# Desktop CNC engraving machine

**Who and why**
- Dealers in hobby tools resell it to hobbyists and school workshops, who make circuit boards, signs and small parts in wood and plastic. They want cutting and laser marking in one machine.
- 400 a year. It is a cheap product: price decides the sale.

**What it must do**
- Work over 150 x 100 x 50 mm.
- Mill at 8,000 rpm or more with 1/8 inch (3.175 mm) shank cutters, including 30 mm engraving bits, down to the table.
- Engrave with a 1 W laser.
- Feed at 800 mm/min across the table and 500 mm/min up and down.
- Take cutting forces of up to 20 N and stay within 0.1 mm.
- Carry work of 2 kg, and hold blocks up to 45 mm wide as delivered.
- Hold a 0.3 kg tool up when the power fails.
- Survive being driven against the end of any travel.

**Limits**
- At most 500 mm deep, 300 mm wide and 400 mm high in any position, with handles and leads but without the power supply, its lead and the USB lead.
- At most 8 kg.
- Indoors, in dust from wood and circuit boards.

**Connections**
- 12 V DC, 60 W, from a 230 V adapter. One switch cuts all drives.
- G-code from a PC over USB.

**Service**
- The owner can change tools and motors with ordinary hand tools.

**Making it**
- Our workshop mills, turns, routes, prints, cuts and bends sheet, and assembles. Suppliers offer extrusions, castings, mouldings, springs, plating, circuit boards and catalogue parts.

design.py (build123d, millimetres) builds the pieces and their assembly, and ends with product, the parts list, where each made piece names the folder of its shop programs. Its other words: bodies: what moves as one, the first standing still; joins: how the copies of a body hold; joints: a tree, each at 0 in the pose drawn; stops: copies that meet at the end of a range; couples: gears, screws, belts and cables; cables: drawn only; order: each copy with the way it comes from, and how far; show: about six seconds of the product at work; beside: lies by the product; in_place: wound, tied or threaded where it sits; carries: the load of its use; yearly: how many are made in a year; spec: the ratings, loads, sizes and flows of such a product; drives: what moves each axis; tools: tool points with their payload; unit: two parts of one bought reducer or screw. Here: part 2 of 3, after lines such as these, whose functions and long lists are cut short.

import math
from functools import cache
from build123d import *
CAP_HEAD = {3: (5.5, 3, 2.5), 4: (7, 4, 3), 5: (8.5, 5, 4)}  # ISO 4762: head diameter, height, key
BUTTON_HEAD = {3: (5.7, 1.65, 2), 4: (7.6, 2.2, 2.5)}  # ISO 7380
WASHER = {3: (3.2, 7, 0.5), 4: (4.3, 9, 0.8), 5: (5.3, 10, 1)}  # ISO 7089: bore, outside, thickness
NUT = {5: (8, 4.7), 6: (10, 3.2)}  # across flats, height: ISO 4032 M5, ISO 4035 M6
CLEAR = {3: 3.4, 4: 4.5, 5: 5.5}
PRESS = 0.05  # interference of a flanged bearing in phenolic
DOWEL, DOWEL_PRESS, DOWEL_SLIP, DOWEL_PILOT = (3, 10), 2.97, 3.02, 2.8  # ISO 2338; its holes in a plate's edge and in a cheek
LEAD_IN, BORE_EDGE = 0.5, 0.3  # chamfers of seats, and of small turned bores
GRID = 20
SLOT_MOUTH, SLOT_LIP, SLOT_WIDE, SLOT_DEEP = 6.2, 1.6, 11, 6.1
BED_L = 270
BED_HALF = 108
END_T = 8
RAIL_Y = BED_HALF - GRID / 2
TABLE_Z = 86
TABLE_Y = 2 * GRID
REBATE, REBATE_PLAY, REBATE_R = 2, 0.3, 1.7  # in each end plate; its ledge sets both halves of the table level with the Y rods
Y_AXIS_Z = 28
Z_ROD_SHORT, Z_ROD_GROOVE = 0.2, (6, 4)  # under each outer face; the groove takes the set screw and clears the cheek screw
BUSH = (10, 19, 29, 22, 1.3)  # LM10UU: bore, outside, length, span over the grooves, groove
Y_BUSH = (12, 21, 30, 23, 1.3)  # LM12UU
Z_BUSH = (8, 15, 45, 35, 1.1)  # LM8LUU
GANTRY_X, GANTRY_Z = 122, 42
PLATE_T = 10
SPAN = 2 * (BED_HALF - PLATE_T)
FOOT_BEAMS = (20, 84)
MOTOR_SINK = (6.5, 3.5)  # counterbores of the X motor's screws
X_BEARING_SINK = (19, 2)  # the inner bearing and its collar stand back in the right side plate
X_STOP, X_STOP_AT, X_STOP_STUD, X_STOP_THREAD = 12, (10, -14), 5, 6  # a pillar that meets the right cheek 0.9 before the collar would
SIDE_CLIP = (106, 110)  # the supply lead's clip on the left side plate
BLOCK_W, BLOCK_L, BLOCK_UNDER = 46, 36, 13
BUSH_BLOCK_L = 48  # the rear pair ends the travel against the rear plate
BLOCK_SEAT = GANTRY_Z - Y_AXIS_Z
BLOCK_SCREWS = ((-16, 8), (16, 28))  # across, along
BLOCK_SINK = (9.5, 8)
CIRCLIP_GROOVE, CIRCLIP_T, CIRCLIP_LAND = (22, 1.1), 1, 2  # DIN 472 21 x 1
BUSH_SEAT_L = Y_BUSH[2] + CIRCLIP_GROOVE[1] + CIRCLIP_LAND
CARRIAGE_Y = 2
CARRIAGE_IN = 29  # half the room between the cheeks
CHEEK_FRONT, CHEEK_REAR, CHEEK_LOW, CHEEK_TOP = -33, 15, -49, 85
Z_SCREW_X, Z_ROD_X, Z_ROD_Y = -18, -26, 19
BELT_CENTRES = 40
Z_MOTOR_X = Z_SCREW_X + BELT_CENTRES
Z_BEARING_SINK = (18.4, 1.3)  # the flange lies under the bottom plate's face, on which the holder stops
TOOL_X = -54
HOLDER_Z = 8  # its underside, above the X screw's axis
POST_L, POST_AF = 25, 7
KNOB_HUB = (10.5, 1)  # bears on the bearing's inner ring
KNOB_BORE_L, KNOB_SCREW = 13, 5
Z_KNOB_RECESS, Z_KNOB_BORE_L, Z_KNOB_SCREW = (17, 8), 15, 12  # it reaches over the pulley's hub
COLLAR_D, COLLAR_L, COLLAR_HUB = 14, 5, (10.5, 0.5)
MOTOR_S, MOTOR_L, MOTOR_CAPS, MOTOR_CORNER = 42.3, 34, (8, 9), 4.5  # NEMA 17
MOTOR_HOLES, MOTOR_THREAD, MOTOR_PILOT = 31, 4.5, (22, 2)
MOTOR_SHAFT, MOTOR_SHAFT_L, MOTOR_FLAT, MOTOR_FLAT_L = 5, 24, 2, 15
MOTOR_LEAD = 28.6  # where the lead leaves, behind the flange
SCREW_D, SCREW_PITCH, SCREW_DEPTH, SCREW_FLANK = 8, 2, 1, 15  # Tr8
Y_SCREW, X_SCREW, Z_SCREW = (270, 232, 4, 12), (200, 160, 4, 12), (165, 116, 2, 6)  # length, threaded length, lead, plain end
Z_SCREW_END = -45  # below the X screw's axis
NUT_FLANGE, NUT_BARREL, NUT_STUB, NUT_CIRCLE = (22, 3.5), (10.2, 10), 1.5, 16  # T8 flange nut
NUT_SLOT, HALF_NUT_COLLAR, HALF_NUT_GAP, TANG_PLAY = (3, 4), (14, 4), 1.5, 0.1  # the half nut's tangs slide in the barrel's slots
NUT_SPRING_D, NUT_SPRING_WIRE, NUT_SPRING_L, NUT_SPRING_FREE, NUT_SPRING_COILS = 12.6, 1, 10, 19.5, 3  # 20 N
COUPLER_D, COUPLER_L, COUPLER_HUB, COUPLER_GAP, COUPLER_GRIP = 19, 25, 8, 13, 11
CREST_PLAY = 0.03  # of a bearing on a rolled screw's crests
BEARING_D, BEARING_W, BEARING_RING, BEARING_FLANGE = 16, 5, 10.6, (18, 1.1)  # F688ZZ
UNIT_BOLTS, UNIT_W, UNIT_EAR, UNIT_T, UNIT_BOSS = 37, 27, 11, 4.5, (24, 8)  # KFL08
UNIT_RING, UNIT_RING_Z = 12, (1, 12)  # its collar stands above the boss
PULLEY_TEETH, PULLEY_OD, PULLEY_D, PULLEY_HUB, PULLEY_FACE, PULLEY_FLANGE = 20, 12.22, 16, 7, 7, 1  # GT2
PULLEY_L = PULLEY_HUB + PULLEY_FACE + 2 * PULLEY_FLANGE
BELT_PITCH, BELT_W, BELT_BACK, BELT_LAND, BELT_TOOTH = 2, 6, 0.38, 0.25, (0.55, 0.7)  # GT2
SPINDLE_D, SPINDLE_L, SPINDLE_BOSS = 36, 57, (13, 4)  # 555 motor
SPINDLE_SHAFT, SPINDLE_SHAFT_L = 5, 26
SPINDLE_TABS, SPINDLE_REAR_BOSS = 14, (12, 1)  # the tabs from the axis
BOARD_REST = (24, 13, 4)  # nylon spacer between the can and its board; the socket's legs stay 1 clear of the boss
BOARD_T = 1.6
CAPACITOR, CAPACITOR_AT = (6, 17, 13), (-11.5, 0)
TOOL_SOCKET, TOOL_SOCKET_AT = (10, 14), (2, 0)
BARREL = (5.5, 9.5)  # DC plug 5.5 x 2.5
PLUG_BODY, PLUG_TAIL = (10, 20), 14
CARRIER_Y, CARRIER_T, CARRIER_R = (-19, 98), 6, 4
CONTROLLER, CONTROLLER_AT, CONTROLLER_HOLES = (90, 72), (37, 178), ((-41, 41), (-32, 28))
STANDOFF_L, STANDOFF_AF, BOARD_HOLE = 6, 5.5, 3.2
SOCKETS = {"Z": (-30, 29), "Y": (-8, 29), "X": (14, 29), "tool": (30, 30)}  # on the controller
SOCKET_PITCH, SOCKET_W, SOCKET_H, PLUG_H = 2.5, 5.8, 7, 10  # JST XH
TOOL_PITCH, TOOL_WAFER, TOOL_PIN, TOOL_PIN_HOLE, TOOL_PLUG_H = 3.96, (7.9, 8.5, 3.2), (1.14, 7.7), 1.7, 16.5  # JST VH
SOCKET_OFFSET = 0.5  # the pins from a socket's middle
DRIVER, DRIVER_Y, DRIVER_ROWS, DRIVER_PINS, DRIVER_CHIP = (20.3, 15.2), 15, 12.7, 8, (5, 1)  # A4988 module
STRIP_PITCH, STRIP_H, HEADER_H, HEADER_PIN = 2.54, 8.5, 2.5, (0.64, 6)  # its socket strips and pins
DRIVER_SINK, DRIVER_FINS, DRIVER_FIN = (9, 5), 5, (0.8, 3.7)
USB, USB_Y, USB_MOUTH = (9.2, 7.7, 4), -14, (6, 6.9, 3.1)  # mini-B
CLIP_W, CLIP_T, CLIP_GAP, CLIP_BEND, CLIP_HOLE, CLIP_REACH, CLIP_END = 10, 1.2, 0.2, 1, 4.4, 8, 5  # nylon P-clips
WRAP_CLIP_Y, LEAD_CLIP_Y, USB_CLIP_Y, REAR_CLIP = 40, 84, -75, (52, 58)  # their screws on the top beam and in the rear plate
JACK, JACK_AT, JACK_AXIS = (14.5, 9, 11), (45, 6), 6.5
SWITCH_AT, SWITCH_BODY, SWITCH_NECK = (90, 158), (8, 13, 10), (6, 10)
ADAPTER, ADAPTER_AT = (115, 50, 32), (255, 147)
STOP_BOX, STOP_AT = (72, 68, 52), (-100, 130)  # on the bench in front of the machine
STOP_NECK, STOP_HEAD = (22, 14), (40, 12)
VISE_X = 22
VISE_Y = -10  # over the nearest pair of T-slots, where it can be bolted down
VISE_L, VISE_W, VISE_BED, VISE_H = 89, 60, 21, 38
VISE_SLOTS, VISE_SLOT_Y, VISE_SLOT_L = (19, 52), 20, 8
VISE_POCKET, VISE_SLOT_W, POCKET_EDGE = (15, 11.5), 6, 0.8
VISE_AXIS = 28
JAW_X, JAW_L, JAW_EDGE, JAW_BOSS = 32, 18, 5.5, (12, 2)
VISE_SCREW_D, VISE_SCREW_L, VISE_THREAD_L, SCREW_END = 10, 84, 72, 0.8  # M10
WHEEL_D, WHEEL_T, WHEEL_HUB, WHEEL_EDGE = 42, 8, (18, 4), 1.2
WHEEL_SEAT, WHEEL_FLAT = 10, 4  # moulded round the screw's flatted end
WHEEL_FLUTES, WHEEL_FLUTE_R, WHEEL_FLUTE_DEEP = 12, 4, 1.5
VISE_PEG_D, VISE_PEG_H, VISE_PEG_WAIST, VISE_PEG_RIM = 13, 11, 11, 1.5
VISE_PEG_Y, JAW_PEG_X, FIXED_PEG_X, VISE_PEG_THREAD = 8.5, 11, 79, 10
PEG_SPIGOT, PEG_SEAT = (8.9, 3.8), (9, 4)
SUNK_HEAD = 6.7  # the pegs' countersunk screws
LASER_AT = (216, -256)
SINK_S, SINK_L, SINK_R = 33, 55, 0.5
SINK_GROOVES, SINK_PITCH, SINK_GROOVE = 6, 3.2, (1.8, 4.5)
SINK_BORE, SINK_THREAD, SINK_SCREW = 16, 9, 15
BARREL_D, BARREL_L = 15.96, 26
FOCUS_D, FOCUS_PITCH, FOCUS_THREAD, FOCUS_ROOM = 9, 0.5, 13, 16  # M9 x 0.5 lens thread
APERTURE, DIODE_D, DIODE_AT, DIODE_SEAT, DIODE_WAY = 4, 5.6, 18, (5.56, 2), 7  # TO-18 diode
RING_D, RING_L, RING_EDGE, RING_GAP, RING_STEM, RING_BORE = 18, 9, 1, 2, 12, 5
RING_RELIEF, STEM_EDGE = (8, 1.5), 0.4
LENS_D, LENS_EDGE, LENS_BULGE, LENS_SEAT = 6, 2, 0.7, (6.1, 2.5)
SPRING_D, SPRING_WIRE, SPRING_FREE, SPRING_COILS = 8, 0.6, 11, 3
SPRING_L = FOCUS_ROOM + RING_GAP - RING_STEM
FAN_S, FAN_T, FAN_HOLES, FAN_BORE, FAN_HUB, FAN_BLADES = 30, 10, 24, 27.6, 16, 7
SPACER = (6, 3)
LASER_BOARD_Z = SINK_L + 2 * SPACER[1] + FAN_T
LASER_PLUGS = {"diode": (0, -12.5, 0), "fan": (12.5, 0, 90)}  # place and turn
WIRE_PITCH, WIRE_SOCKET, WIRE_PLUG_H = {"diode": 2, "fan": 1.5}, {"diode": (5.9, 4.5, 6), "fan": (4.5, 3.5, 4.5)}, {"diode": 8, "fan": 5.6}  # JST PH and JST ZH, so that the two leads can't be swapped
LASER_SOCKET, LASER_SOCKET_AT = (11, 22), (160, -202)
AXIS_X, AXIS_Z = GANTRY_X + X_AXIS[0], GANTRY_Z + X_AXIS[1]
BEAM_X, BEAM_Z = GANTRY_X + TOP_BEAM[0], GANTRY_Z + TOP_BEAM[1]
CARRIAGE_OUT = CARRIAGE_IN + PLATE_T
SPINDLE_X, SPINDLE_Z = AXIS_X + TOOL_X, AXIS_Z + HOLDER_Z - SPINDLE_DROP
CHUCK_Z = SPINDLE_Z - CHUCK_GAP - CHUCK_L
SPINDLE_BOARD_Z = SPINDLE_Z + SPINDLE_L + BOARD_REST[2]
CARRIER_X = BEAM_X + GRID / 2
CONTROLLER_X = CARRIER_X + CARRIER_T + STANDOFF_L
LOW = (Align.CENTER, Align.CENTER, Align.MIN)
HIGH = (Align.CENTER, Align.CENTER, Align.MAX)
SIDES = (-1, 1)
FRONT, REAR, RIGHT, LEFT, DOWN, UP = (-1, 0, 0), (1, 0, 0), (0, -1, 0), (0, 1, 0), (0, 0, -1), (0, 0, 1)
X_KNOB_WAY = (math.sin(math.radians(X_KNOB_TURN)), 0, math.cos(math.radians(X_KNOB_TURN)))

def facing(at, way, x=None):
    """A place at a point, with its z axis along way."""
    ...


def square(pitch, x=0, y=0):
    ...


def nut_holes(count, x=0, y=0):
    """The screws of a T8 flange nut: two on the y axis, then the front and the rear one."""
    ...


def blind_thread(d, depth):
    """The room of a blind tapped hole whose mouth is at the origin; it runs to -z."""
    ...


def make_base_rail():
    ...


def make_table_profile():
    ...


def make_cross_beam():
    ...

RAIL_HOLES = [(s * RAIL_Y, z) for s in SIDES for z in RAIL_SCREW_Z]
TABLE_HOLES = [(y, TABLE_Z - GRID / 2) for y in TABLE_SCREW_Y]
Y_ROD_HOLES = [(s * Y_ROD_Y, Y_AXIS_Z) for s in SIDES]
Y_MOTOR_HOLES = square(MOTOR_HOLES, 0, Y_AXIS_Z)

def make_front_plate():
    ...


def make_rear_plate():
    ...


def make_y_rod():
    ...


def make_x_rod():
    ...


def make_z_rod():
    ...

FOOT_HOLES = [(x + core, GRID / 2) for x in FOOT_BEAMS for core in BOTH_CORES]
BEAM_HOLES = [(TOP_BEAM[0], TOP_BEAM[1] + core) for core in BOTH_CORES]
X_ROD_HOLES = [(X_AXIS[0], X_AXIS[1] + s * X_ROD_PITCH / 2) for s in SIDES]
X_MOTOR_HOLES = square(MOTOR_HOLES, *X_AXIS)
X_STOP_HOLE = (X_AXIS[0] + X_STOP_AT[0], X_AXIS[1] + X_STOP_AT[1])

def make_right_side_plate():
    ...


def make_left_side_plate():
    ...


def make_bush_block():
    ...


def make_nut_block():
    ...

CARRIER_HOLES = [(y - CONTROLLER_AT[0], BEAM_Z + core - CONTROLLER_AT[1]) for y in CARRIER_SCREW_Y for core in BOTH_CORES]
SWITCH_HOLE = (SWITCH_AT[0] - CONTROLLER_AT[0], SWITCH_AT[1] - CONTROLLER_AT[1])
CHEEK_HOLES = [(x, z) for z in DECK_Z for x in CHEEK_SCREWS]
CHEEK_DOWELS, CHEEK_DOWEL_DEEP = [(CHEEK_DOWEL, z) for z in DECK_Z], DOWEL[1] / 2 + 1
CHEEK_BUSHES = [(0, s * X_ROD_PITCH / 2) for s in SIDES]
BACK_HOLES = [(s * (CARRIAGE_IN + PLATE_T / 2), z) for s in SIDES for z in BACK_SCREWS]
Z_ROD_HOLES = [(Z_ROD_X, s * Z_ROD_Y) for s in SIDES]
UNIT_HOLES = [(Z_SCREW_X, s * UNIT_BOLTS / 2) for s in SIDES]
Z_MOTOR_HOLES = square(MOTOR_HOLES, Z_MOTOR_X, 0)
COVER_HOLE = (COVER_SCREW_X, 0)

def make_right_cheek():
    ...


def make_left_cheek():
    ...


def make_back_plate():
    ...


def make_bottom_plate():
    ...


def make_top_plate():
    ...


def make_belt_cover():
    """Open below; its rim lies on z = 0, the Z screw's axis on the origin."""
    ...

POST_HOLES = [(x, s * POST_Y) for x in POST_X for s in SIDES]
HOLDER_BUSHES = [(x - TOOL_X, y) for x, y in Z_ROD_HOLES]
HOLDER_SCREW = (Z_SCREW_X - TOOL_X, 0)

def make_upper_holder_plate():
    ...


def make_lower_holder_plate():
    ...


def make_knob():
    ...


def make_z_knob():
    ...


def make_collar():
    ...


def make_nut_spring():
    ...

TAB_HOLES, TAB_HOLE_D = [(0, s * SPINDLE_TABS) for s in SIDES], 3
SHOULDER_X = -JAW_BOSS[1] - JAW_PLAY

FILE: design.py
def make_vise_handwheel():
    with BuildPart() as wheel:
        with BuildSketch():
            Circle(WHEEL_D / 2)
            with PolarLocations(WHEEL_D / 2 - WHEEL_FLUTE_DEEP + WHEEL_FLUTE_R, WHEEL_FLUTES):
                Circle(WHEEL_FLUTE_R, mode=Mode.SUBTRACT)
        extrude(amount=WHEEL_T)
        with BuildSketch(Plane.XZ) as rim:
            Rectangle(WHEEL_D / 2 + 0.1, WHEEL_T, align=Align.MIN)
            fillet(rim.vertices().group_by(Axis.X)[-1], WHEEL_EDGE)
        revolve(axis=Axis.Z, mode=Mode.INTERSECT)
        Cylinder(WHEEL_HUB[0] / 2, WHEEL_T + WHEEL_HUB[1], align=LOW)
        with BuildSketch(Plane.XY.offset(WHEEL_T + WHEEL_HUB[1])):
            Circle(VISE_SCREW_D / 2)
            with Locations((WHEEL_FLAT, 0)):
                Rectangle(VISE_SCREW_D, VISE_SCREW_D, align=(Align.MIN, Align.CENTER), mode=Mode.SUBTRACT)
        extrude(amount=-WHEEL_SEAT, mode=Mode.SUBTRACT)
    return wheel.part


def make_vise_peg():
    r, hole, head, spigot, foot = VISE_PEG_D / 2, CLEAR[3] / 2, SUNK_HEAD / 2, PEG_SPIGOT[0] / 2, -PEG_SPIGOT[1]
    with BuildPart() as peg:
        with BuildSketch(Plane.XZ):
            with BuildLine():
                Polyline((r, VISE_PEG_H - VISE_PEG_RIM), (r, VISE_PEG_H), (head, VISE_PEG_H), (hole, VISE_PEG_H - head + hole), (hole, foot), (spigot, foot), (spigot, 0), (r, 0), (r, VISE_PEG_RIM))
                ThreePointArc((r, VISE_PEG_RIM), (VISE_PEG_WAIST / 2, VISE_PEG_H / 2), (r, VISE_PEG_H - VISE_PEG_RIM))
            make_face()
        revolve(axis=Axis.Z)
    return peg.part


# ======== Laser module

def make_laser_heat_sink():
    thread = blind_thread(3, SINK_THREAD)
    with BuildPart() as sink:
        with BuildSketch():
            RectangleRounded(SINK_S, SINK_S, SINK_R)
            with GridLocations(SINK_S, SINK_PITCH, 2, SINK_GROOVES):
                SlotOverall(2 * SINK_GROOVE[1], SINK_GROOVE[0], mode=Mode.SUBTRACT)
            Circle(SINK_BORE / 2, mode=Mode.SUBTRACT)
        extrude(amount=SINK_L)
        with Locations(*[(*at, SINK_L) for at in square(FAN_HOLES)]):
            add(thread, mode=Mode.SUBTRACT)
        with Locations(facing((0, 0, SINK_SCREW), LEFT)):
            Cylinder(3 / 2, SINK_S, align=LOW, mode=Mode.SUBTRACT)
    return sink.part


def make_diode_barrel():
    with BuildPart() as barrel:
        Cylinder(BARREL_D / 2, BARREL_L, align=LOW)
        chamfer(barrel.edges().filter_by(GeomType.CIRCLE), LEAD_IN)
        Hole(APERTURE / 2)
        Cylinder((FOCUS_D - FOCUS_PITCH) / 2, FOCUS_ROOM, align=LOW, mode=Mode.SUBTRACT)
        Cylinder(FOCUS_D / 2, FOCUS_THREAD, align=LOW, mode=Mode.SUBTRACT)
        with Locations((0, 0, DIODE_AT)):
            Cylinder(DIODE_SEAT[0] / 2, DIODE_SEAT[1], align=LOW, mode=Mode.SUBTRACT)
        with Locations((0, 0, DIODE_AT + DIODE_SEAT[1])):
            Cylinder(DIODE_WAY / 2, BARREL_L, align=LOW, mode=Mode.SUBTRACT)
    return barrel.part


def make_focus_ring():
    """The knurled head lies below z = 0, the threaded stem with the lens seat above it."""
    with BuildPart() as ring:
        Cylinder(RING_D / 2, RING_L, align=HIGH)
        chamfer(ring.edges().group_by(Axis.Z)[0], RING_EDGE)
        Cylinder(RING_RELIEF[0] / 2, RING_RELIEF[1], align=LOW)
        with Locations((0, 0, RING_STEM)):
            Cylinder(FOCUS_D / 2, RING_STEM - RING_RELIEF[1], align=HIGH)
            chamfer(ring.edges().group_by(Axis.Z)[-1], STEM_EDGE)
            Cylinder(LENS_SEAT[0] / 2, LENS_SEAT[1], align=HIGH, mode=Mode.SUBTRACT)
        Hole(RING_BORE / 2)
    return ring.part


def make_focus_spring():
    return sleeve(SPRING_D, SPRING_D - 2 * SPRING_WIRE, SPRING_L)


# ======== Bought parts

@cache
def sleeve(outside, bore, length):
    with BuildPart() as part:
        Cylinder(outside / 2, length, align=LOW)
        Hole(bore / 2)
    return part.part


@cache
def make_washer(d):
    bore, outside, thickness = WASHER[d]
    return sleeve(outside, bore, thickness)


@cache
def make_cap_screw(d, length):
    head, height, key = CAP_HEAD[d]
    with BuildPart() as screw:
        Cylinder(head / 2, height, align=LOW)
        Cylinder(d / 2, length, align=HIGH)
        chamfer(screw.edges().group_by(Axis.Z)[0] + screw.edges().group_by(Axis.Z)[-1], d / 10)
        with BuildSketch(Plane.XY.offset(height)):
            RegularPolygon(key / 2, 6, major_radius=False)
        extrude(amount=-0.55 * height, mode=Mode.SUBTRACT)
    return screw.part


@cache
def make_button_screw(d, length):
    head, height, key = BUTTON_HEAD[d]
    with BuildPart() as screw:
        with BuildSketch(Plane.XZ):
            with BuildLine():
                Polyline((0.65 * key, height), (0, height), (0, -length), (d / 2, -length), (d / 2, 0), (head / 2, 0), (head / 2, 0.15 * height))
                RadiusArc((head / 2, 0.15 * height), (0.65 * key, height), -0.6 * head)
            make_face()
        revolve(axis=Axis.Z)
        with BuildSketch(Plane.XY.offset(height)):
            RegularPolygon(key / 2, 6, major_radius=False)
        extrude(amount=-0.6 * height, mode=Mode.SUBTRACT)
    return screw.part


@cache
def make_sunk_screw(length):
    with BuildPart() as screw:
        Cone(3 / 2, SUNK_HEAD / 2, (SUNK_HEAD - 3) / 2, align=HIGH)
        Cylinder(3 / 2, length, align=HIGH)
        with BuildSketch():
            for turn in (0, 90):  # cross recess
                Rectangle(3.2, 0.8, rotation=turn)
        extrude(amount=-1.2, mode=Mode.SUBTRACT)
    return screw.part


@cache
def make_set_screw(d, length):
    with BuildPart() as screw:
        Cylinder(d / 2, length, align=HIGH)
        chamfer(screw.edges().group_by(Axis.Z)[0], 0.12 * d)
        with BuildSketch():
            RegularPolygon(d / 4, 6, major_radius=False)
        extrude(amount=-0.39 * length, mode=Mode.SUBTRACT)
    return screw.part


@cache
def hexagon(d, flats, height):
    """A nut or a post."""
    with BuildPart() as nut:
        Cylinder(0.58 * flats, height, align=LOW)
        chamfer(nut.edges().filter_by(GeomType.CIRCLE), 0.07 * flats)
        with BuildSketch():
            RegularPolygon(flats / 2, 6, major_radius=False)
            Circle(d / 2, mode=Mode.SUBTRACT)
        extrude(amount=height, mode=Mode.INTERSECT)
    return nut.part


def make_nut(d):
    return hexagon(d, *NUT[d])


def make_post():
    return hexagon(4, POST_AF, POST_L)


def make_pillar(length, stud):
    body = hexagon(3, STANDOFF_AF, length)
    with BuildPart() as pillar:
        add(body)
        with Locations((0, 0, 1)):
            Cylinder(3 / 2, stud + 1, align=HIGH)
    return pillar.part


def make_dowel():
    with BuildPart() as pin:
        Cylinder(DOWEL[0] / 2, DOWEL[1], align=LOW)
        chamfer(pin.edges().filter_by(GeomType.CIRCLE), BORE_EDGE)
    return pin.part


def make_hammer_nut():
    """M4, for slot 6: its shoulders lie on z = 0 under the lips, and the slot runs along x."""
    wide, long, thick, bevel, neck = 5.8, 10, 3.1, 1, 1.3
    with BuildPart() as nut:
        Box(wide, long, thick, align=HIGH)
        chamfer(nut.edges().filter_by(Axis.X).group_by(Axis.Z)[0], bevel)
        Box(wide, wide, neck, align=LOW)
        Hole(4 / 2)
    return nut.part


def make_circlip():
    r, back, gap, lug, eye = CIRCLIP_GROOVE[0] / 2, 2.2, 5, 4.1, 2
    with BuildPart() as ring:
        with BuildSketch():
            Circle(r)
            with Locations((0, -0.2 * back)):
                Circle(r - 0.8 * back, mode=Mode.SUBTRACT)
            Rectangle(gap, 2 * r, align=(Align.CENTER, Align.MAX), mode=Mode.SUBTRACT)
            with PolarLocations(r - lug / 2 - 0.1, 2, -122, 128):  # the lugs for the pliers
                Circle(lug / 2)
                Circle(eye / 2, mode=Mode.SUBTRACT)
        extrude(amount=CIRCLIP_T)
    return ring.part


@cache
def make_cable_clip(d):
    """The cable runs along y above the origin; the screw is at +x."""
    loop, bend, end = (d + CLIP_T) / 2, CLIP_BEND + CLIP_T / 2, d / 2 + CLIP_REACH + CLIP_END
    axis, leg = loop + CLIP_T / 2, 1.5 * CLIP_T + CLIP_GAP
    fall = math.degrees(math.asin((axis - leg - bend) / (loop + bend)))
    knee = (loop + bend) * math.cos(math.radians(fall))
    with BuildPart() as clip:
        with BuildLine(Plane.XZ) as path:
            Line((end, CLIP_T / 2), (0, CLIP_T / 2))
            CenterArc((0, axis), loop, -90, -270 - fall)
            CenterArc((knee, leg + bend), bend, 180 - fall, 90 + fall)
            Line((knee, leg), (end, leg))
        with BuildSketch(Plane(origin=(end, 0, CLIP_T / 2), x_dir=LEFT, z_dir=FRONT)):
            Rectangle(CLIP_W, CLIP_T)
        sweep(path=path.line)
        with Locations((d / 2 + CLIP_REACH, 0)):
            Hole(CLIP_HOLE / 2)
        fillet(clip.edges().filter_by(Axis.Z).group_by(Axis.X)[-1], 0.4 * CLIP_W)
    return clip.part


def make_ball_bush(bore, outside, length, span, groove):
    with BuildPart() as bush:
        Cylinder(outside / 2, length, align=LOW)
        chamfer(bush.edges().filter_by(GeomType.CIRCLE), 0.4)
        with Locations(*[(0, 0, (length + s * (span - groove)) / 2) for s in SIDES]):
            Cylinder(outside, groove, mode=Mode.SUBTRACT)
            Cylinder(outside / 2 - 0.4, groove)
        with Locations((0, 0, 0), (0, 0, length)):  # the wipers lie a little inside the sleeve
            Cylinder(outside / 2 - 1.6, 1.2, mode=Mode.SUBTRACT)
        Hole(bore / 2 + 0.02)
    return bush.part


def make_bearing_outer_ring():
    """The flange's seat lies on z = 0, the flange above it."""
    with BuildPart() as ring:
        Cylinder(BEARING_D / 2, BEARING_W - BEARING_FLANGE[1], align=HIGH)
        chamfer(ring.edges().group_by(Axis.Z)[0], 0.3)
        Cylinder(BEARING_FLANGE[0] / 2, BEARING_FLANGE[1], align=LOW)
        Hole(BEARING_RING / 2 + 0.05)
    return ring.part


def make_bearing_inner_ring():
    with BuildPart() as ring:
        with Locations((0, 0, BEARING_FLANGE[1])):
            Cylinder(BEARING_RING / 2, BEARING_W, align=HIGH)
        Hole((SCREW_D + CREST_PLAY) / 2)
    return ring.part


def make_flange_unit_housing():
    r, ear, bolt = UNIT_W / 2, UNIT_EAR / 2, UNIT_BOLTS / 2
    sin = (r - ear) / bolt
    cos = math.sqrt(1 - sin**2)
    with BuildPart() as housing:
        with BuildSketch():
            Circle(r)
            with Locations((0, -bolt), (0, bolt)):
                Circle(ear)
            for turn in (0, 180):
                Polygon((r * cos, r * sin), (ear * cos, bolt + ear * sin), (-ear * cos, bolt + ear * sin), (-r * cos, r * sin), rotation=turn, align=None)
        extrude(amount=UNIT_T)
        Cylinder(UNIT_BOSS[0] / 2, UNIT_BOSS[1], align=LOW)
        Hole(UNIT_RING / 2 + 0.05)
        with Locations((0, -bolt), (0, bolt)):
            Hole(CLEAR[4] / 2)
    return housing.part


UNIT_SCREW_Z = (UNIT_BOSS[1] + UNIT_RING_Z[1]) / 2


def make_flange_unit_insert():
    with BuildPart() as ring:
        with Locations((0, 0, UNIT_RING_Z[0])):
            Cylinder(UNIT_RING / 2, UNIT_RING_Z[1] - UNIT_RING_Z[0], align=LOW)
        Hole(SCREW_D / 2)
        with Locations(facing((0, 0, UNIT_SCREW_Z), REAR)):
            Cylinder(3 / 2, UNIT_RING, align=LOW, mode=Mode.SUBTRACT)
    return ring.part


def motor_slice(top, length, corner):
    with BuildPart() as body:
        with Locations((0, 0, top)):
            Box(MOTOR_S, MOTOR_S, length, align=HIGH)
        chamfer(body.edges().filter_by(Axis.Z), corner)
    return body.part


def make_stepper_caps():
    """The flange's face lies on z = 0, the shaft points to +z, the lead leaves at +x."""
    front, rear = motor_slice(0, MOTOR_CAPS[0], MOTOR_CORNER), motor_slice(MOTOR_CAPS[1] - MOTOR_L, MOTOR_CAPS[1], MOTOR_CORNER)
    with BuildPart() as caps:
        add([front, rear])
        Cylinder(MOTOR_PILOT[0] / 2, MOTOR_PILOT[1], align=LOW)
        Hole(MOTOR_SHAFT / 2 + 0.05)
        with Locations(*square(MOTOR_HOLES)):
            Cylinder(3 / 2, MOTOR_THREAD, align=HIGH, mode=Mode.SUBTRACT)
        with Locations(*[(*at, -MOTOR_L) for at in square(MOTOR_HOLES)]):
            Cylinder(2.8, 1.2, align=LOW, mode=Mode.SUBTRACT)  # the case screws' heads lie in these
        with Locations((MOTOR_S / 2, 0, -MOTOR_LEAD)):
            Box(4, 6.3, 4.2, mode=Mode.SUBTRACT)
    return caps.part


def make_stepper_stator():
    stack = motor_slice(-MOTOR_CAPS[0], MOTOR_L - sum(MOTOR_CAPS), MOTOR_CORNER + 1)
    with BuildPart() as stator:
        add(stack)
        Hole(MOTOR_PILOT[0] / 2 + 0.15)
    return stator.part


def make_stepper_rotor():
    with BuildPart() as rotor:
        with Locations((0, 0, MOTOR_SHAFT_L)):
            Cylinder(MOTOR_SHAFT / 2, MOTOR_SHAFT_L + MOTOR_L - 1, align=HIGH)
            chamfer(rotor.edges().group_by(Axis.Z)[-1], 0.3)
        with Locations((MOTOR_FLAT, 0, MOTOR_SHAFT_L)):
            Box(MOTOR_SHAFT, MOTOR_SHAFT, MOTOR_FLAT_L, align=(Align.MIN, Align.CENTER, Align.MAX), mode=Mode.SUBTRACT)
        with Locations((0, 0, -MOTOR_CAPS[0] - 0.3)):
            Cylinder(MOTOR_PILOT[0] / 2, MOTOR_L - sum(MOTOR_CAPS) - 0.6, align=HIGH)
    return rotor.part


COUPLER_SCREW_Z = (COUPLER_HUB / 2, COUPLER_L - COUPLER_HUB / 2)


def make_coupler():
    with BuildPart() as coupler:
        Cylinder(COUPLER_D / 2, COUPLER_L, align=LOW)
        chamfer(coupler.edges().filter_by(GeomType.CIRCLE), LEAD_IN)
        Hole(MOTOR_SHAFT / 2)
        with Locations((0, 0, COUPLER_HUB)):
            Cylinder(SCREW_D / 2, COUPLER_L, align=LOW, mode=Mode.SUBTRACT)
        for k in range(-2, 3):  # slits from alternate sides
            with Locations(((-1) ** k * COUPLER_D / 5, 0, COUPLER_L / 2 + 1.8 * k)):
                Box(COUPLER_D, COUPLER_D + 1, 0.5, mode=Mode.SUBTRACT)
        with Locations(*[facing((0, 0, z), REAR) for z in COUPLER_SCREW_Z]):
            Cylinder(4 / 2, COUPLER_D, align=LOW, mode=Mode.SUBTRACT)
    return coupler.part


@cache
def make_lead_screw(length, threaded, lead, plain):
    """Right-handed Tr8 along +z."""
    # Rolled from end to end; the ends, where couplers, collars and bearings sit on its crests, are drawn plain
    crest, root, starts = SCREW_D / 2, SCREW_D / 2 - SCREW_DEPTH, lead // SCREW_PITCH
    flank = 360 * SCREW_DEPTH * math.tan(math.radians(SCREW_FLANK)) / lead
    land = 180 / starts - flank
    polar = lambda r, angle: (r * math.cos(math.radians(angle)), r * math.sin(math.radians(angle)))
    with BuildSketch() as section:
        with BuildLine():
            angle = 0
            for r0, r1, turn in [(crest, crest, land), (crest, root, flank), (root, root, land), (root, crest, flank)] * starts:
                ThreePointArc(polar(r0, angle), polar((r0 + r1) / 2, angle + turn / 2), polar(r1, angle + turn))
                angle += turn
        make_face()
    one_lead = Solid.extrude_linear_with_rotation(section.face(), (0, 0, 0), (0, 0, lead), 360)
    with BuildPart() as ends:
        Cylinder(crest, length, align=LOW)
        chamfer(ends.edges().filter_by(GeomType.CIRCLE), LEAD_IN)
        with Locations((0, 0, plain)):
            Cylinder(SCREW_D, threaded, align=LOW, mode=Mode.SUBTRACT)
    first, *middle, last = [one_lead.moved(Pos(Z=z)) for z in range(plain, plain + threaded, lead)]
    foot, head = [turn.fuse(end, glue=True, tol=0.001) for turn, end in zip((first, last), ends.solids().sort_by(Axis.Z))]
    skin = [*foot.faces().sort_by(Axis.Z)[:-1], *head.faces().sort_by(Axis.Z)[1:]]
    skin += [face for turn in middle for face in turn.faces().sort_by(Axis.Z)[1:-1]]
    return Part() + Solid(Shell(skin))


def make_flange_nut():
    """The flange's seat lies on z = 0, the barrel below it."""
    with BuildPart() as nut:
        Cylinder(NUT_FLANGE[0] / 2, NUT_FLANGE[1], align=LOW)
        with Locations((0, 0, -NUT_BARREL[1])):
            Cylinder(NUT_BARREL[0] / 2, NUT_BARREL[1] + NUT_FLANGE[1] + NUT_STUB, align=LOW)
        chamfer(nut.edges().group_by(Axis.Z)[0], 0.3)
        Hole(SCREW_D / 2 + 0.03)
        with Locations(*nut_holes(4)):
            Hole(CLEAR[3] / 2)
        with Locations((0, 0, -NUT_BARREL[1])):
            Box(NUT_SLOT[0], NUT_FLANGE[0], NUT_SLOT[1], align=LOW, mode=Mode.SUBTRACT)
    return nut.part


def make_half_nut():
    """The flange nut's barrel ends on z = 0; the tangs reach up into its slots, and the spring bears on the collar."""
    with BuildPart() as nut:
        with Locations((0, 0, -HALF_NUT_GAP)):
            with Locations((0, 0, NUT_SLOT[1])):
                Cylinder(NUT_BARREL[0] / 2, NUT_SLOT[1], align=HIGH)
            Box(NUT_SLOT[0] - TANG_PLAY, NUT_FLANGE[0], NUT_SLOT[1], align=LOW, mode=Mode.INTERSECT)
            Cylinder(NUT_BARREL[0] / 2, NUT_SPRING_L - HALF_NUT_GAP, align=HIGH)
        with Locations((0, 0, -NUT_SPRING_L)):
            Cylinder(HALF_NUT_COLLAR[0] / 2, HALF_NUT_COLLAR[1], align=HIGH)
        Hole(SCREW_D / 2 + 0.03)
    return nut.part


def make_pulley(bore):
    """The hub's end lies on z = 0; its set screw points along x."""
    with BuildPart() as pulley:
        Cylinder(PULLEY_D / 2, PULLEY_HUB + PULLEY_FLANGE, align=LOW)
        with BuildSketch(Plane.XY.offset(PULLEY_HUB + PULLEY_FLANGE)):
            Circle(PULLEY_OD / 2)
            with PolarLocations(PULLEY_OD / 2, PULLEY_TEETH, 180 / PULLEY_TEETH):
                Rectangle(2 * BELT_TOOTH[1] + 0.1, 2 * BELT_TOOTH[0] + 0.1, mode=Mode.SUBTRACT)
        extrude(amount=PULLEY_FACE)
        with Locations((0, 0, PULLEY_L)):
            Cylinder(PULLEY_D / 2, PULLEY_FLANGE, align=HIGH)
        Hole(bore / 2)
        with Locations(facing((0, 0, PULLEY_HUB / 2), REAR)):
            Cylinder(3 / 2, PULLEY_D, align=LOW, mode=Mode.SUBTRACT)
    return pulley.part


def make_belt():
    """Round two equal pulleys, at the origin and on +x."""
    r = PULLEY_TEETH * BELT_PITCH / (2 * math.pi)
    land, half = r - BELT_LAND, PULLEY_TEETH // 2
    with BuildPart() as belt:
        with BuildSketch():
            with Locations((BELT_CENTRES / 2, 0)):
                SlotCenterToCenter(BELT_CENTRES, 2 * (r + BELT_BACK))
                SlotCenterToCenter(BELT_CENTRES, 2 * land, mode=Mode.SUBTRACT)
                with GridLocations(BELT_PITCH, 2 * land - BELT_TOOTH[1] + 0.2, BELT_CENTRES // BELT_PITCH, 2):
                    Rectangle(2 * BELT_TOOTH[0], BELT_TOOTH[1] + 0.2)
            for x, start in ((0, 90), (BELT_CENTRES, -90)):
                with Locations((x, 0)), PolarLocations(land - BELT_TOOTH[1] / 2 + 0.1, half, start + 90 / half, 180):
                    Rectangle(BELT_TOOTH[1] + 0.2, 2 * BELT_TOOTH[0])
        extrude(amount=BELT_W / 2, both=True)
    return belt.part


def make_spindle_motor():
    """The can's face lies on z = 0, the can above it."""
    with BuildPart() as motor:
        Cylinder(SPINDLE_D / 2, SPINDLE_L, align=LOW)
        fillet(motor.edges().filter_by(GeomType.CIRCLE), 1)
        Cylinder(SPINDLE_BOSS[0] / 2, SPINDLE_BOSS[1], align=HIGH)
        with Locations((0, 0, SPINDLE_L)):
            Cylinder(SPINDLE_REAR_BOSS[0] / 2, SPINDLE_REAR_BOSS[1], align=LOW)
            with Locations(*TAB_HOLES):
                Box(2.9, 0.5, BOARD_REST[2] + BOARD_T + 1, align=LOW)
        Cylinder(SPINDLE_SHAFT / 2 + 0.03, 2 * SPINDLE_L - 4, mode=Mode.SUBTRACT)
        for z, size in ((36, (4, 6, 12)), (54.5, (3, 7, 2))):  # cooling windows
            with Locations((0, 0, z)), PolarLocations(SPINDLE_D / 2, 4, 70):
                Box(*size, mode=Mode.SUBTRACT)
    return motor.part


def make_spindle_shaft():
    with BuildPart() as shaft:
        with Locations((0, 0, -SPINDLE_SHAFT_L)):
            Cylinder(SPINDLE_SHAFT / 2, SPINDLE_SHAFT_L + SPINDLE_L - 2.2, align=LOW)
        chamfer(shaft.edges().group_by(Axis.Z)[0], 0.3)
    return shaft.part


def make_capacitor():
    with BuildPart() as capacitor:
        Box(*CAPACITOR, align=LOW)
        fillet(capacitor.edges().filter_by(Axis.Z), 0.5)
    return capacitor.part


def make_tool_socket():
    with BuildPart() as socket:
        Cylinder(TOOL_SOCKET[0] / 2, TOOL_SOCKET[1], align=LOW)
        with Locations((0, 0, TOOL_SOCKET[1])):
            Cylinder(TOOL_SOCKET[0] / 2 + 0.5, 1, align=HIGH)
            Cylinder(BARREL[0] / 2, BARREL[1] + 0.5, align=HIGH, mode=Mode.SUBTRACT)
    return socket.part


def barrel_body(d, length):
    """A moulded plug body from z = 0 upward, with a ribbed tail."""
    with BuildPart() as body:
        Cylinder(d / 2, length, align=LOW)
        fillet(body.edges().filter_by(GeomType.CIRCLE), 1)
        with Locations((0, 0, length)):
            Cylinder(2.4, PLUG_TAIL, align=LOW)
        for k in range(5):
            with Locations((0, 0, length + (k + 1) * PLUG_TAIL / 5)):
                Cylinder(4.2 - 0.25 * k, 1.7, align=HIGH)
    return body.part


def make_barrel_plug():
    body = barrel_body(*PLUG_BODY)
    with BuildPart() as plug:
        add(body)
        Cylinder(BARREL[0] / 2, BARREL[1], align=HIGH)
    return plug.part


def make_laser_socket():
    body = barrel_body(*LASER_SOCKET)
    with BuildPart() as socket:
        add(body)
        Cylinder(BARREL[0] / 2, BARREL[1] + 0.5, align=LOW, mode=Mode.SUBTRACT)
    return socket.part


def make_power_jack():
    """Its mouth lies on x = 0 and faces +x."""
    with BuildPart() as jack:
        Box(*JACK, align=(Align.MAX, Align.CENTER, Align.MIN))
        with Locations(facing((0, 0, JACK_AXIS), REAR)):
            Cylinder(BARREL[0] / 2, BARREL[1] + 0.5, align=HIGH, mode=Mode.SUBTRACT)
    return jack.part


def make_motor_plug(under=0):
    with BuildPart() as plug:
        with Locations((0, 0, 2)):
            Box(4.3 * SOCKET_PITCH, SOCKET_W - 1.7 - under, PLUG_H - 2, align=LOW)
            with Locations((0, SOCKET_W / 2, 0)):  # the key
                Box(1, 1.2, PLUG_H - 2, align=(Align.CENTER, Align.MAX, Align.MIN))
    return plug.part


def make_motor_socket():
    plug = make_motor_plug(PRESS)
    with BuildPart() as socket:
        Box(5 * SOCKET_PITCH, SOCKET_W, SOCKET_H, align=LOW)
        add(plug, mode=Mode.SUBTRACT)
    return socket.part


def make_tool_lead_socket(under=0):
    with BuildPart() as socket:
        Box(*TOOL_WAFER, align=LOW)
        with Locations((0, 0, TOOL_WAFER[2])):
            with Locations((0, SOCKET_OFFSET)), GridLocations(TOOL_PITCH, 0, 2, 1):
                Box(TOOL_PIN[0] - under, TOOL_PIN[0] - under, TOOL_PIN[1], align=LOW)
            with Locations((0, TOOL_WAFER[1] / 2)):  # the key, on which the plug latches
                Box(TOOL_PITCH, 1.5, 6, align=(Align.CENTER, Align.MAX, Align.MIN))
    return socket.part


def make_tool_lead_plug():
    socket = make_tool_lead_socket(PRESS)
    with BuildPart() as plug:
        Box(*TOOL_WAFER[:2], TOOL_PLUG_H, align=LOW)
        add(socket, mode=Mode.SUBTRACT)
    return plug.part


def make_driver_socket():
    pin = HEADER_PIN[0] - PRESS
    with BuildPart() as strip:
        Box(DRIVER_PINS * STRIP_PITCH, STRIP_PITCH, STRIP_H, align=LOW)
        with Locations((0, 0, STRIP_H)), GridLocations(STRIP_PITCH, 0, DRIVER_PINS, 1):
            Box(pin, pin, HEADER_PIN[1] + 0.5, align=HIGH, mode=Mode.SUBTRACT)
    return strip.part


def make_stepper_driver():
    """Its pin headers stand on z = 0."""
    with BuildPart() as module:
        with GridLocations(0, DRIVER_ROWS, 1, 2):
            Box(DRIVER[0], DRIVER[1] - DRIVER_ROWS, HEADER_H, align=LOW)
        with GridLocations(STRIP_PITCH, DRIVER_ROWS, DRIVER_PINS, 2):
            Box(HEADER_PIN[0], *HEADER_PIN, align=HIGH)
        with Locations((0, 0, HEADER_H)):
            Box(*DRIVER, BOARD_T, align=LOW)
            Box(DRIVER_CHIP[0], DRIVER_CHIP[0], BOARD_T + DRIVER_CHIP[1], align=LOW)
    return module.part


def make_driver_heat_sink():
    pitch = (DRIVER_SINK[0] - DRIVER_FIN[0]) / (DRIVER_FINS - 1)
    with BuildPart() as sink:
        Box(DRIVER_SINK[0], *DRIVER_SINK, align=LOW)
        with Locations((0, 0, DRIVER_SINK[1])), GridLocations(pitch, 0, DRIVER_FINS - 1, 1):
            Box(pitch - DRIVER_FIN[0], DRIVER_SINK[0], DRIVER_FIN[1], align=HIGH, mode=Mode.SUBTRACT)
    return sink.part


def make_usb_socket():
    """Its mouth lies on x = 0 and faces -x."""
    with BuildPart() as socket:
        Box(*USB, align=(Align.MIN, Align.CENTER, Align.MIN))
        with Locations((0, 0, USB[2] / 2)):
            Box(*USB_MOUTH, align=(Align.MIN, Align.CENTER, Align.CENTER), mode=Mode.SUBTRACT)
    return socket.part


def wire_plug(name, under=0):
    (length, width, _), floor = WIRE_SOCKET[name], 1.5
    with BuildPart() as plug:
        with Locations((0, 0, floor)):
            Box(length - 1.2, width - 1.4 - under, WIRE_PLUG_H[name] - floor, align=LOW)
            with Locations((0, width / 2)):  # the key
                Box(1, 1, WIRE_PLUG_H[name] - floor, align=(Align.CENTER, Align.MAX, Align.MIN))
    return plug.part


def wire_socket(name):
    plug = wire_plug(name, PRESS)
    with BuildPart() as socket:
        Box(*WIRE_SOCKET[name], align=LOW)
        add(plug, mode=Mode.SUBTRACT)
    return socket.part


def make_laser_wire_plug():
    return wire_plug("diode")


def make_laser_wire_socket():
    return wire_socket("diode")


def make_fan_wire_plug():
    return wire_plug("fan")


def make_fan_wire_socket():
    return wire_socket("fan")


SWITCH_LUG = (2.4, 4)  # from the middle, length


def make_power_switch():
    """The body lies below z = 0, the threaded neck and the lever above it."""
    with BuildPart() as switch:
        Box(*SWITCH_BODY, align=HIGH)
        Cylinder(SWITCH_NECK[0] / 2, SWITCH_NECK[1], align=LOW)
        with Locations(Location((0, 0, SWITCH_NECK[1] - 1), (-7, 0, 0))):
            Cone(1.2, 1.5, 11, align=LOW)
        with Locations(*[(0, s * SWITCH_LUG[0], -SWITCH_BODY[2]) for s in SIDES]):
            Box(2, 0.8, SWITCH_LUG[1], align=HIGH)
    return switch.part


def make_adapter():
    with BuildPart() as adapter:
        Box(*ADAPTER, align=LOW)
        fillet(adapter.edges(), 4)
        with BuildSketch(Plane.YZ.offset(-ADAPTER[0] / 2)):  # IEC 60320 C8 inlet
            with Locations((0, ADAPTER[2] / 2)):
                SlotOverall(17, 8.5)
        extrude(amount=15, mode=Mode.SUBTRACT)
    return adapter.part


def make_stop_box():
    with BuildPart() as box:
        Box(*STOP_BOX, align=LOW)
        fillet(box.edges(), 3)
    return box.part


def make_stop_button():
    """Its neck stands on z = 0, on the box."""
    with BuildPart() as button:
        Cylinder(STOP_NECK[0] / 2, STOP_NECK[1], align=LOW)
        with Locations((0, 0, STOP_NECK[1])):
            Cylinder(STOP_HEAD[0] / 2, STOP_HEAD[1], align=LOW)
        chamfer(button.edges().group_by(Axis.Z)[-1], 3)
    return button.part


def make_fan_frame():
    with BuildPart() as frame:
        with BuildSketch():
            RectangleRounded(FAN_S, FAN_S, 2.5)
            Circle(FAN_BORE / 2, mode=Mode.SUBTRACT)
            with Locations(*square(FAN_HOLES)):
                Circle(3.2 / 2, mode=Mode.SUBTRACT)
        extrude(amount=FAN_T)
        with BuildSketch():  # the motor's base on three struts
            Circle(FAN_HUB / 2)
            with PolarLocations(FAN_HUB / 2 + 2.5, 3):
                Rectangle(7, 3)
        extrude(amount=1.8)
    return frame.part


def make_fan_rotor():
    with BuildPart() as rotor:
        with Locations((0, 0, 1.8)):
            Cylinder(FAN_HUB / 2, FAN_T - 2.3, align=LOW)
        with Locations((0, 0, FAN_T / 2 + 0.8)), PolarLocations(FAN_HUB / 2 + 1.8, FAN_BLADES):
            Box(6, 7.5, 0.6, rotation=(45, 0, 0))
    return rotor.part


def make_laser_diode():
    """The flange's seat lies on z = 0, the window below it."""
    with BuildPart() as diode:
        Cylinder(DIODE_D / 2, 1.2, align=LOW)
        Cylinder(1.8, 2.3, align=HIGH)
        with Locations((-1, 0), (1, 0)):
            Cylinder(0.25, BARREL_L - DIODE_AT, align=LOW)
    return diode.part


def make_lens():
    """Its rim's seat lies on z = 0; the flat face looks up, at the diode."""
    clear = RING_BORE / 2 - 0.1
    with BuildPart() as lens:
        with BuildSketch(Plane.XZ):
            with BuildLine():
                TangentArc((0, -LENS_BULGE), (clear, 0), tangent=(1, 0))
                Polyline((clear, 0), (LENS_D / 2, 0), (LENS_D / 2, LENS_EDGE), (0, LENS_EDGE), (0, -LENS_BULGE))
            make_face()
        revolve(axis=Axis.Z)
    return lens.part


# ======== Assembly

def set_screw(place, z, r, length):
    """The place of a set screw that comes along the x axis of place, at height z, and bears at radius r."""
    return place * facing((r + length, 0, z), REAR)


def on_face(plate, holes, z, way):
    """Places for screws in a plate's holes, on its face at z; way is 1 on the upper face and -1 on the lower."""
    return [plate * facing((*at, z), (0, 0, way)) for at in holes]


front_at = facing((-END_T, 0, 0), REAR, LEFT)
rear_at = facing((BED_L + END_T, 0, 0), FRONT, RIGHT)
right_at = facing((GANTRY_X, -SPAN / 2, GANTRY_Z), RIGHT, REAR)
left_at = facing((GANTRY_X, BED_HALF, GANTRY_Z), RIGHT, REAR)
carriage_at = Pos(AXIS_X, CARRIAGE_Y, AXIS_Z)
right_cheek_at = carriage_at * facing((0, -CARRIAGE_IN, 0), RIGHT, REAR)
left_cheek_at = carriage_at * facing((0, CARRIAGE_OUT, 0), RIGHT, REAR)
back_at = carriage_at * facing((CHEEK_REAR, 0, 0), REAR, LEFT)
bottom_at = carriage_at * Pos(Z=CHEEK_LOW)
top_at = carriage_at * Pos(Z=CHEEK_TOP - PLATE_T)
lower_at = carriage_at * Pos(TOOL_X, 0, HOLDER_Z)
upper_at = lower_at * Pos(Z=PLATE_T + POST_L)
unit_at = carriage_at * Pos(Z_SCREW_X, 0, CHEEK_TOP)
spindle_at = Pos(SPINDLE_X, CARRIAGE_Y, SPINDLE_Z)
spindle_board_at = Pos(SPINDLE_X, CARRIAGE_Y, SPINDLE_BOARD_Z)
carrier_at = facing((CARRIER_X, *CONTROLLER_AT), REAR, LEFT)
controller_at = facing((CONTROLLER_X, *CONTROLLER_AT), REAR, LEFT)
parts_at = controller_at * Pos(Z=BOARD_T)
switch_at = carrier_at * Pos(*SWITCH_HOLE)
vise_at = Pos(VISE_X, VISE_Y, TABLE_Z)
jaw_at = vise_at * Pos(X=JAW_X)
vise_screw_at = jaw_at * facing((SHOULDER_X, 0, VISE_AXIS), REAR)
laser_at = facing((*LASER_AT, SINK_S / 2), LEFT, REAR)
laser_socket_at = facing((*LASER_SOCKET_AT, LASER_SOCKET[0] / 2), LEFT)

motors_at = [facing((BED_L + END_T, 0, Y_AXIS_Z), FRONT, LEFT), facing((AXIS_X, BED_HALF, AXIS_Z), RIGHT, REAR), top_at * Pos(X=Z_MOTOR_X)]
rotors_at = [motors_at[0] * Rot(Z=-90), motors_at[1] * Rot(Z=180), motors_at[2]]
couplers_at = [at * Pos(Z=COUPLER_GAP) for at in rotors_at[:2]]
plugs_at = [spindle_board_at * Pos(*TOOL_SOCKET_AT, BOARD_T + TOOL_SOCKET[1]), parts_at * facing((*JACK_AT, JACK_AXIS), REAR)]
laser_plugs_at = {name: laser_at * Location((x, y, LASER_BOARD_Z + BOARD_T), turn) for name, (x, y, turn) in LASER_PLUGS.items()}
clips_at = [
    *[facing((BEAM_X, y, BEAM_Z + GRID), UP, FRONT) for y in (WRAP_CLIP_Y, LEAD_CLIP_Y)], facing((BED_L + END_T, *REAR_CLIP), REAR, LEFT),
    left_at * facing((*SIDE_CLIP, 0), DOWN, FRONT), facing((CARRIER_X, USB_CLIP_Y, BEAM_Z - GRID / 2), REAR, UP),
]

if __name__ == "__main__":
    frame_seats = [
        *on_face(rear_at, RAIL_HOLES, 0, -1), *on_face(front_at, RAIL_HOLES, 0, -1),
        *on_face(rear_at, TABLE_HOLES, 0, -1), *on_face(front_at, TABLE_HOLES, 0, -1),
        *on_face(left_at, FOOT_HOLES + BEAM_HOLES, 0, -1), *on_face(right_at, FOOT_HOLES + BEAM_HOLES, PLATE_T, 1),
    ]
    rod_seats = [*on_face(rear_at, Y_ROD_HOLES, 0, -1), *on_face(front_at, Y_ROD_HOLES, 0, -1), *on_face(left_at, X_ROD_HOLES, 0, -1), *on_face(right_at, X_ROD_HOLES, PLATE_T, 1)]
    cheek_seats = [*on_face(left_cheek_at, CHEEK_HOLES, 0, -1), *on_face(right_cheek_at, CHEEK_HOLES, PLATE_T, 1)]
    post_seats = [*on_face(lower_at, POST_HOLES, 0, -1), *on_face(upper_at, POST_HOLES, PLATE_T, 1)]
    z_motor_seats = on_face(top_at, Z_MOTOR_HOLES, PLATE_T, 1)
    vise_bolts = [(VISE_SLOTS[1] + VISE_SLOT_L / 2, s * VISE_SLOT_Y) for s in SIDES]
    vise_seats = on_face(vise_at, vise_bolts, VISE_BED - VISE_POCKET[1], 1)
    bush_blocks_at = [facing((GANTRY_X + x - BLOCK_L / 2, y, z), REAR, LEFT) for x in FOOT_BEAMS for y, z in Y_ROD_HOLES]
    nut_block_at = facing((GANTRY_X + FOOT_BEAMS[0] - BLOCK_L / 2, 0, Y_AXIS_Z), REAR, LEFT)
    blocks_at = [nut_block_at, *bush_blocks_at]
    block_seats = [at * facing((x, BLOCK_SINK[1] - BLOCK_UNDER, z), RIGHT) for at in blocks_at for x, z in BLOCK_SCREWS]
    carrier_seats = on_face(carrier_at, CARRIER_HOLES, CARRIER_T, 1)
    clip_seats = [at * Pos(Z=2 * CLIP_T + CLIP_GAP) for at in clips_at]
    nuts_at = [nut_block_at * Pos(Z=BLOCK_L), right_cheek_at * Pos(Z=PLATE_T), upper_at * Pos(*HOLDER_SCREW, PLATE_T)]
    bearings_at = [
        facing((-END_T, 0, Y_AXIS_Z), FRONT, UP), facing((0, 0, Y_AXIS_Z), REAR, UP),
        facing((AXIS_X, -BED_HALF, AXIS_Z), RIGHT, X_KNOB_WAY), facing((AXIS_X, -SPAN / 2 - X_BEARING_SINK[1], AXIS_Z), LEFT, FRONT),
        bottom_at * facing((Z_SCREW_X, 0, PLATE_T - Z_BEARING_SINK[1]), UP, FRONT),
    ]
    knobs_at = [bearings_at[k] * Pos(Z=BEARING_FLANGE[1] + KNOB_HUB[1]) for k in (0, 2)]
    collars_at = [bearings_at[k] * Pos(Z=BEARING_FLANGE[1] + COLLAR_HUB[1]) for k in (1, 3)]
    insert_at = unit_at * Rot(Z=180)
    motor_pulley_at = unit_at * Pos(BELT_CENTRES, 0, UNIT_RING_Z[1] - PULLEY_HUB)
    screw_pulley_at = unit_at * facing((0, 0, UNIT_RING_Z[1] + PULLEY_L), DOWN, FRONT)
    z_knob_at = unit_at * facing((0, 0, UNIT_RING_Z[1] + PULLEY_L + 0.5 - Z_KNOB_RECESS[1]), UP, LEFT)
    chuck_at = facing((SPINDLE_X, CARRIAGE_Y, CHUCK_Z), UP, RIGHT)
    pegs_at = [vise_at * Pos(x, s * VISE_PEG_Y, VISE_H) for x in (FIXED_PEG_X, JAW_X + JAW_PEG_X) for s in SIDES]
    drivers_at = [parts_at * Pos(SOCKETS[axis][0], DRIVER_Y) for axis in "YXZ"]
    fan_at = laser_at * Pos(Z=SINK_L + SPACER[1])
    screw_start = Pos(Z=COUPLER_L - COUPLER_GRIP)

    rail, table, beam = make_base_rail(), make_table_profile(), make_cross_beam()
    y_rod, x_rod, z_rod = make_y_rod(), make_x_rod(), make_z_rod()
    bush_block, bush, y_bush, z_bush = make_bush_block(), make_ball_bush(*BUSH), make_ball_bush(*Y_BUSH), make_ball_bush(*Z_BUSH)
    caps, stator, rotor, coupler = make_stepper_caps(), make_stepper_stator(), make_stepper_rotor(), make_coupler()
    outer_ring, inner_ring, flange_nut = make_bearing_outer_ring(), make_bearing_inner_ring(), make_flange_nut()
    hand_knob, collar, peg, hammer_nut, circlip = make_knob(), make_collar(), make_vise_peg(), make_hammer_nut(), make_circlip()
    standoff, barrel_plug, motor_socket, motor_plug = make_pillar(STANDOFF_L, CARRIER_T), make_barrel_plug(), make_motor_socket(), make_motor_plug()
    half_nut, dowel = make_half_nut(), make_dowel()
    driver_socket, driver, driver_sink = make_driver_socket(), make_stepper_driver(), make_driver_heat_sink()

    assembly = Compound(children=[
        rear_at * make_rear_plate(),  # Rear plate-1
        front_at * make_front_plate(),  # Front plate-1
        *[facing((0, s * RAIL_Y, GRID), REAR, UP) * rail for s in SIDES],  # Base rail
        *[facing((-REBATE, s * TABLE_Y, TABLE_Z - GRID / 2), REAR, (0, s, 0)) * table for s in SIDES],  # Table profile
        *[facing((0, y, z), REAR) * y_rod for y, z in Y_ROD_HOLES],  # Y rod
        *[at * make_washer(5) for at in frame_seats],  # Frame washer
        *[at * Pos(Z=WASHER[5][2]) * make_cap_screw(5, 20) for at in frame_seats],  # Frame screw
        *[at * make_washer(5) for at in rod_seats],  # Rod washer
        *[at * Pos(Z=WASHER[5][2]) * make_nut(5) for at in rod_seats],  # Rod nut
        *[at * caps for at in motors_at],  # Stepper caps
        *[at * stator for at in motors_at],  # Stepper stator
        *[at * rotor for at in rotors_at],  # Stepper rotor
        *[at * make_cap_screw(3, 12) for at in on_face(rear_at, Y_MOTOR_HOLES, END_T, 1)],  # Y motor screw
        *[at * make_cap_screw(3, 10) for at in on_face(left_at, X_MOTOR_HOLES, PLATE_T - MOTOR_SINK[1], 1)],  # X motor screw
        *[at * make_washer(3) for at in z_motor_seats],  # Z motor washer
        *[at * Pos(Z=WASHER[3][2]) * make_cap_screw(3, 14) for at in z_motor_seats],  # Z motor screw
        *[at * coupler for at in couplers_at],  # Coupler
        *[set_screw(at, z, r, 5) * make_set_screw(4, 5) for at in couplers_at for z, r in zip(COUPLER_SCREW_Z, (MOTOR_FLAT, SCREW_D / 2))],  # Coupler set screw
        couplers_at[0] * screw_start * make_lead_screw(*Y_SCREW),  # Y lead screw-1
        couplers_at[1] * screw_start * make_lead_screw(*X_SCREW),  # X lead screw-1
        carriage_at * Pos(Z_SCREW_X, 0, Z_SCREW_END) * make_lead_screw(*Z_SCREW),  # Z lead screw-1
        nuts_at[0] * flange_nut,  # Y nut-1
        nuts_at[1] * flange_nut,  # X nut-1
        nuts_at[2] * flange_nut,  # Z nut-1
        nuts_at[0] * Pos(Z=-NUT_BARREL[1]) * half_nut,  # Y half nut-1
        nuts_at[1] * Pos(Z=-NUT_BARREL[1]) * half_nut,  # X half nut-1
        nuts_at[2] * Pos(Z=-NUT_BARREL[1]) * half_nut,  # Z half nut-1
        *[at * Pos(Z=-NUT_BARREL[1] - NUT_SPRING_L) * make_nut_spring() for at in nuts_at],  # Nut spring
        *[at * make_cap_screw(3, 8) for at in on_face(nuts_at[0], nut_holes(2), NUT_FLANGE[1], 1)],  # Y nut screw
        *[at * make_cap_screw(3, 12) for nut, count in zip(nuts_at[1:], (4, 3)) for at in on_face(nut, nut_holes(count), NUT_FLANGE[1], 1)],  # Nut flange screw
        *[at * outer_ring for at in bearings_at],  # Bearing outer ring
        *[at * inner_ring for at in bearings_at],  # Bearing inner ring
        *[at * collar for at in collars_at],  # Collar
        *[set_screw(at, COLLAR_L / 2, SCREW_D / 2, 3) * make_set_screw(3, 3) for at in collars_at],  # Collar set screw
        *[at * hand_knob for at in knobs_at],  # Knob
        z_knob_at * make_z_knob(),  # Z knob-1
        *[set_screw(at, z, SCREW_D / 2, 8) * make_set_screw(4, 8) for at, z in zip([*knobs_at, z_knob_at], (KNOB_SCREW, KNOB_SCREW, Z_KNOB_SCREW))],  # Knob set screw
        *[facing((GANTRY_X + x, -SPAN / 2, GANTRY_Z + GRID / 2), LEFT, REAR) * beam for x in FOOT_BEAMS],  # Cross beam
        facing((BEAM_X, -SPAN / 2, BEAM_Z), LEFT, UP) * beam,  # Cross beam-3
        nut_block_at * make_nut_block(),  # Nut block-1
        *[at * bush_block for at in bush_blocks_at],  # Bush block
        *[at * Pos(Z=BUSH_BLOCK_L - BUSH_SEAT_L) * y_bush for at in bush_blocks_at],  # Y ball bush
        *[at * Pos(Z=BUSH_BLOCK_L - BUSH_SEAT_L + Y_BUSH[2]) * circlip for at in bush_blocks_at],  # Bush circlip
        *[at * facing((x, BLOCK_SEAT + SLOT_LIP, z), RIGHT, REAR) * hammer_nut for at in blocks_at for x, z in BLOCK_SCREWS],  # Hammer nut
        *[at * make_washer(4) for at in block_seats],  # Block washer
        *[at * Pos(Z=WASHER[4][2]) * make_cap_screw(4, 25) for at in block_seats],  # Block screw
        left_at * make_left_side_plate(),  # Left side plate-1
        right_at * make_right_side_plate(),  # Right side plate-1
        right_at * facing((*X_STOP_HOLE, 0), DOWN) * make_pillar(X_STOP, X_STOP_STUD),  # X stop-1
        *[right_at * facing((*at, 0), DOWN) * x_rod for at in X_ROD_HOLES],  # X rod
        left_cheek_at * make_left_cheek(),  # Left cheek-1
        right_cheek_at * make_right_cheek(),  # Right cheek-1
        *[at * Pos(*hole, z) * bush for at, z in ((left_cheek_at, 0), (right_cheek_at, PLATE_T - BUSH[2])) for hole in CHEEK_BUSHES],  # Ball bush
        bottom_at * make_bottom_plate(),  # Bottom plate-1
        top_at * make_top_plate(),  # Top plate-1
        back_at * make_back_plate(),  # Back plate-1
        *[carriage_at * facing((x, s * (CARRIAGE_IN - DOWEL[1] / 2), z), (0, s, 0)) * dowel for s in SIDES[::-1] for x, z in CHEEK_DOWELS],  # Cheek dowel
        *[at * make_washer(3) for at in cheek_seats],  # Cheek washer
        *[at * Pos(Z=WASHER[3][2]) * make_cap_screw(3, 16) for at in cheek_seats],  # Cheek screw
        *[at * make_cap_screw(3, 20) for at in on_face(back_at, BACK_HOLES, PLATE_T, 1)],  # Back screw
        *[bottom_at * Pos(*at, Z_ROD_SHORT) * z_rod for at in Z_ROD_HOLES],  # Z rod
        *[set_screw(plate * facing((*at, 0), UP, FRONT), PLATE_T / 2, Z_ROD_GROOVE[0] / 2, 4) * make_set_screw(3, 4) for plate in (bottom_at, top_at) for at in Z_ROD_HOLES],  # Z rod set screw
        unit_at * make_flange_unit_housing(),  # Flange unit housing-1
        insert_at * make_flange_unit_insert(),  # Flange unit insert-1
        set_screw(insert_at, UNIT_SCREW_Z, SCREW_D / 2, 3) * make_set_screw(3, 3),  # Insert set screw-1
        *[at * make_cap_screw(4, 14) for at in on_face(top_at, UNIT_HOLES, PLATE_T + UNIT_T, 1)],  # Flange unit screw
        motor_pulley_at * make_pulley(MOTOR_SHAFT),  # Motor pulley-1
        screw_pulley_at * make_pulley(SCREW_D),  # Screw pulley-1
        *[set_screw(at, PULLEY_HUB / 2, r, 4) * make_set_screw(3, 4) for at, r in ((motor_pulley_at, MOTOR_FLAT), (screw_pulley_at, SCREW_D / 2))],  # Pulley set screw
        unit_at * Pos(Z=UNIT_RING_Z[1] + PULLEY_FLANGE + PULLEY_FACE / 2) * make_belt(),  # Belt-1
        unit_at * Pos(Z=UNIT_T) * make_belt_cover(),  # Belt cover-1
        top_at * Pos(*COVER_HOLE, PLATE_T + UNIT_T) * make_cap_screw(3, 12),  # Cover screw-1
        lower_at * make_lower_holder_plate(),  # Lower holder plate-1
        upper_at * make_upper_holder_plate(),  # Upper holder plate-1
        *[lower_at * Pos(*at) * z_bush for at in HOLDER_BUSHES],  # Z ball bush
        *[lower_at * Pos(*at, PLATE_T) * make_post() for at in POST_HOLES],  # Holder post
        *[at * make_washer(4) for at in post_seats],  # Post washer
        *[at * Pos(Z=WASHER[4][2]) * make_cap_screw(4, 20) for at in post_seats],  # Post screw
        *[set_screw(at * Rot(Z=180), PLATE_T / 2, SPINDLE_D / 2, 14) * make_cap_screw(3, 14) for at in (lower_at, upper_at)],  # Clamp screw
        spindle_at * make_spindle_motor(),  # Spindle motor-1
        spindle_at * make_spindle_shaft(),  # Spindle shaft-1
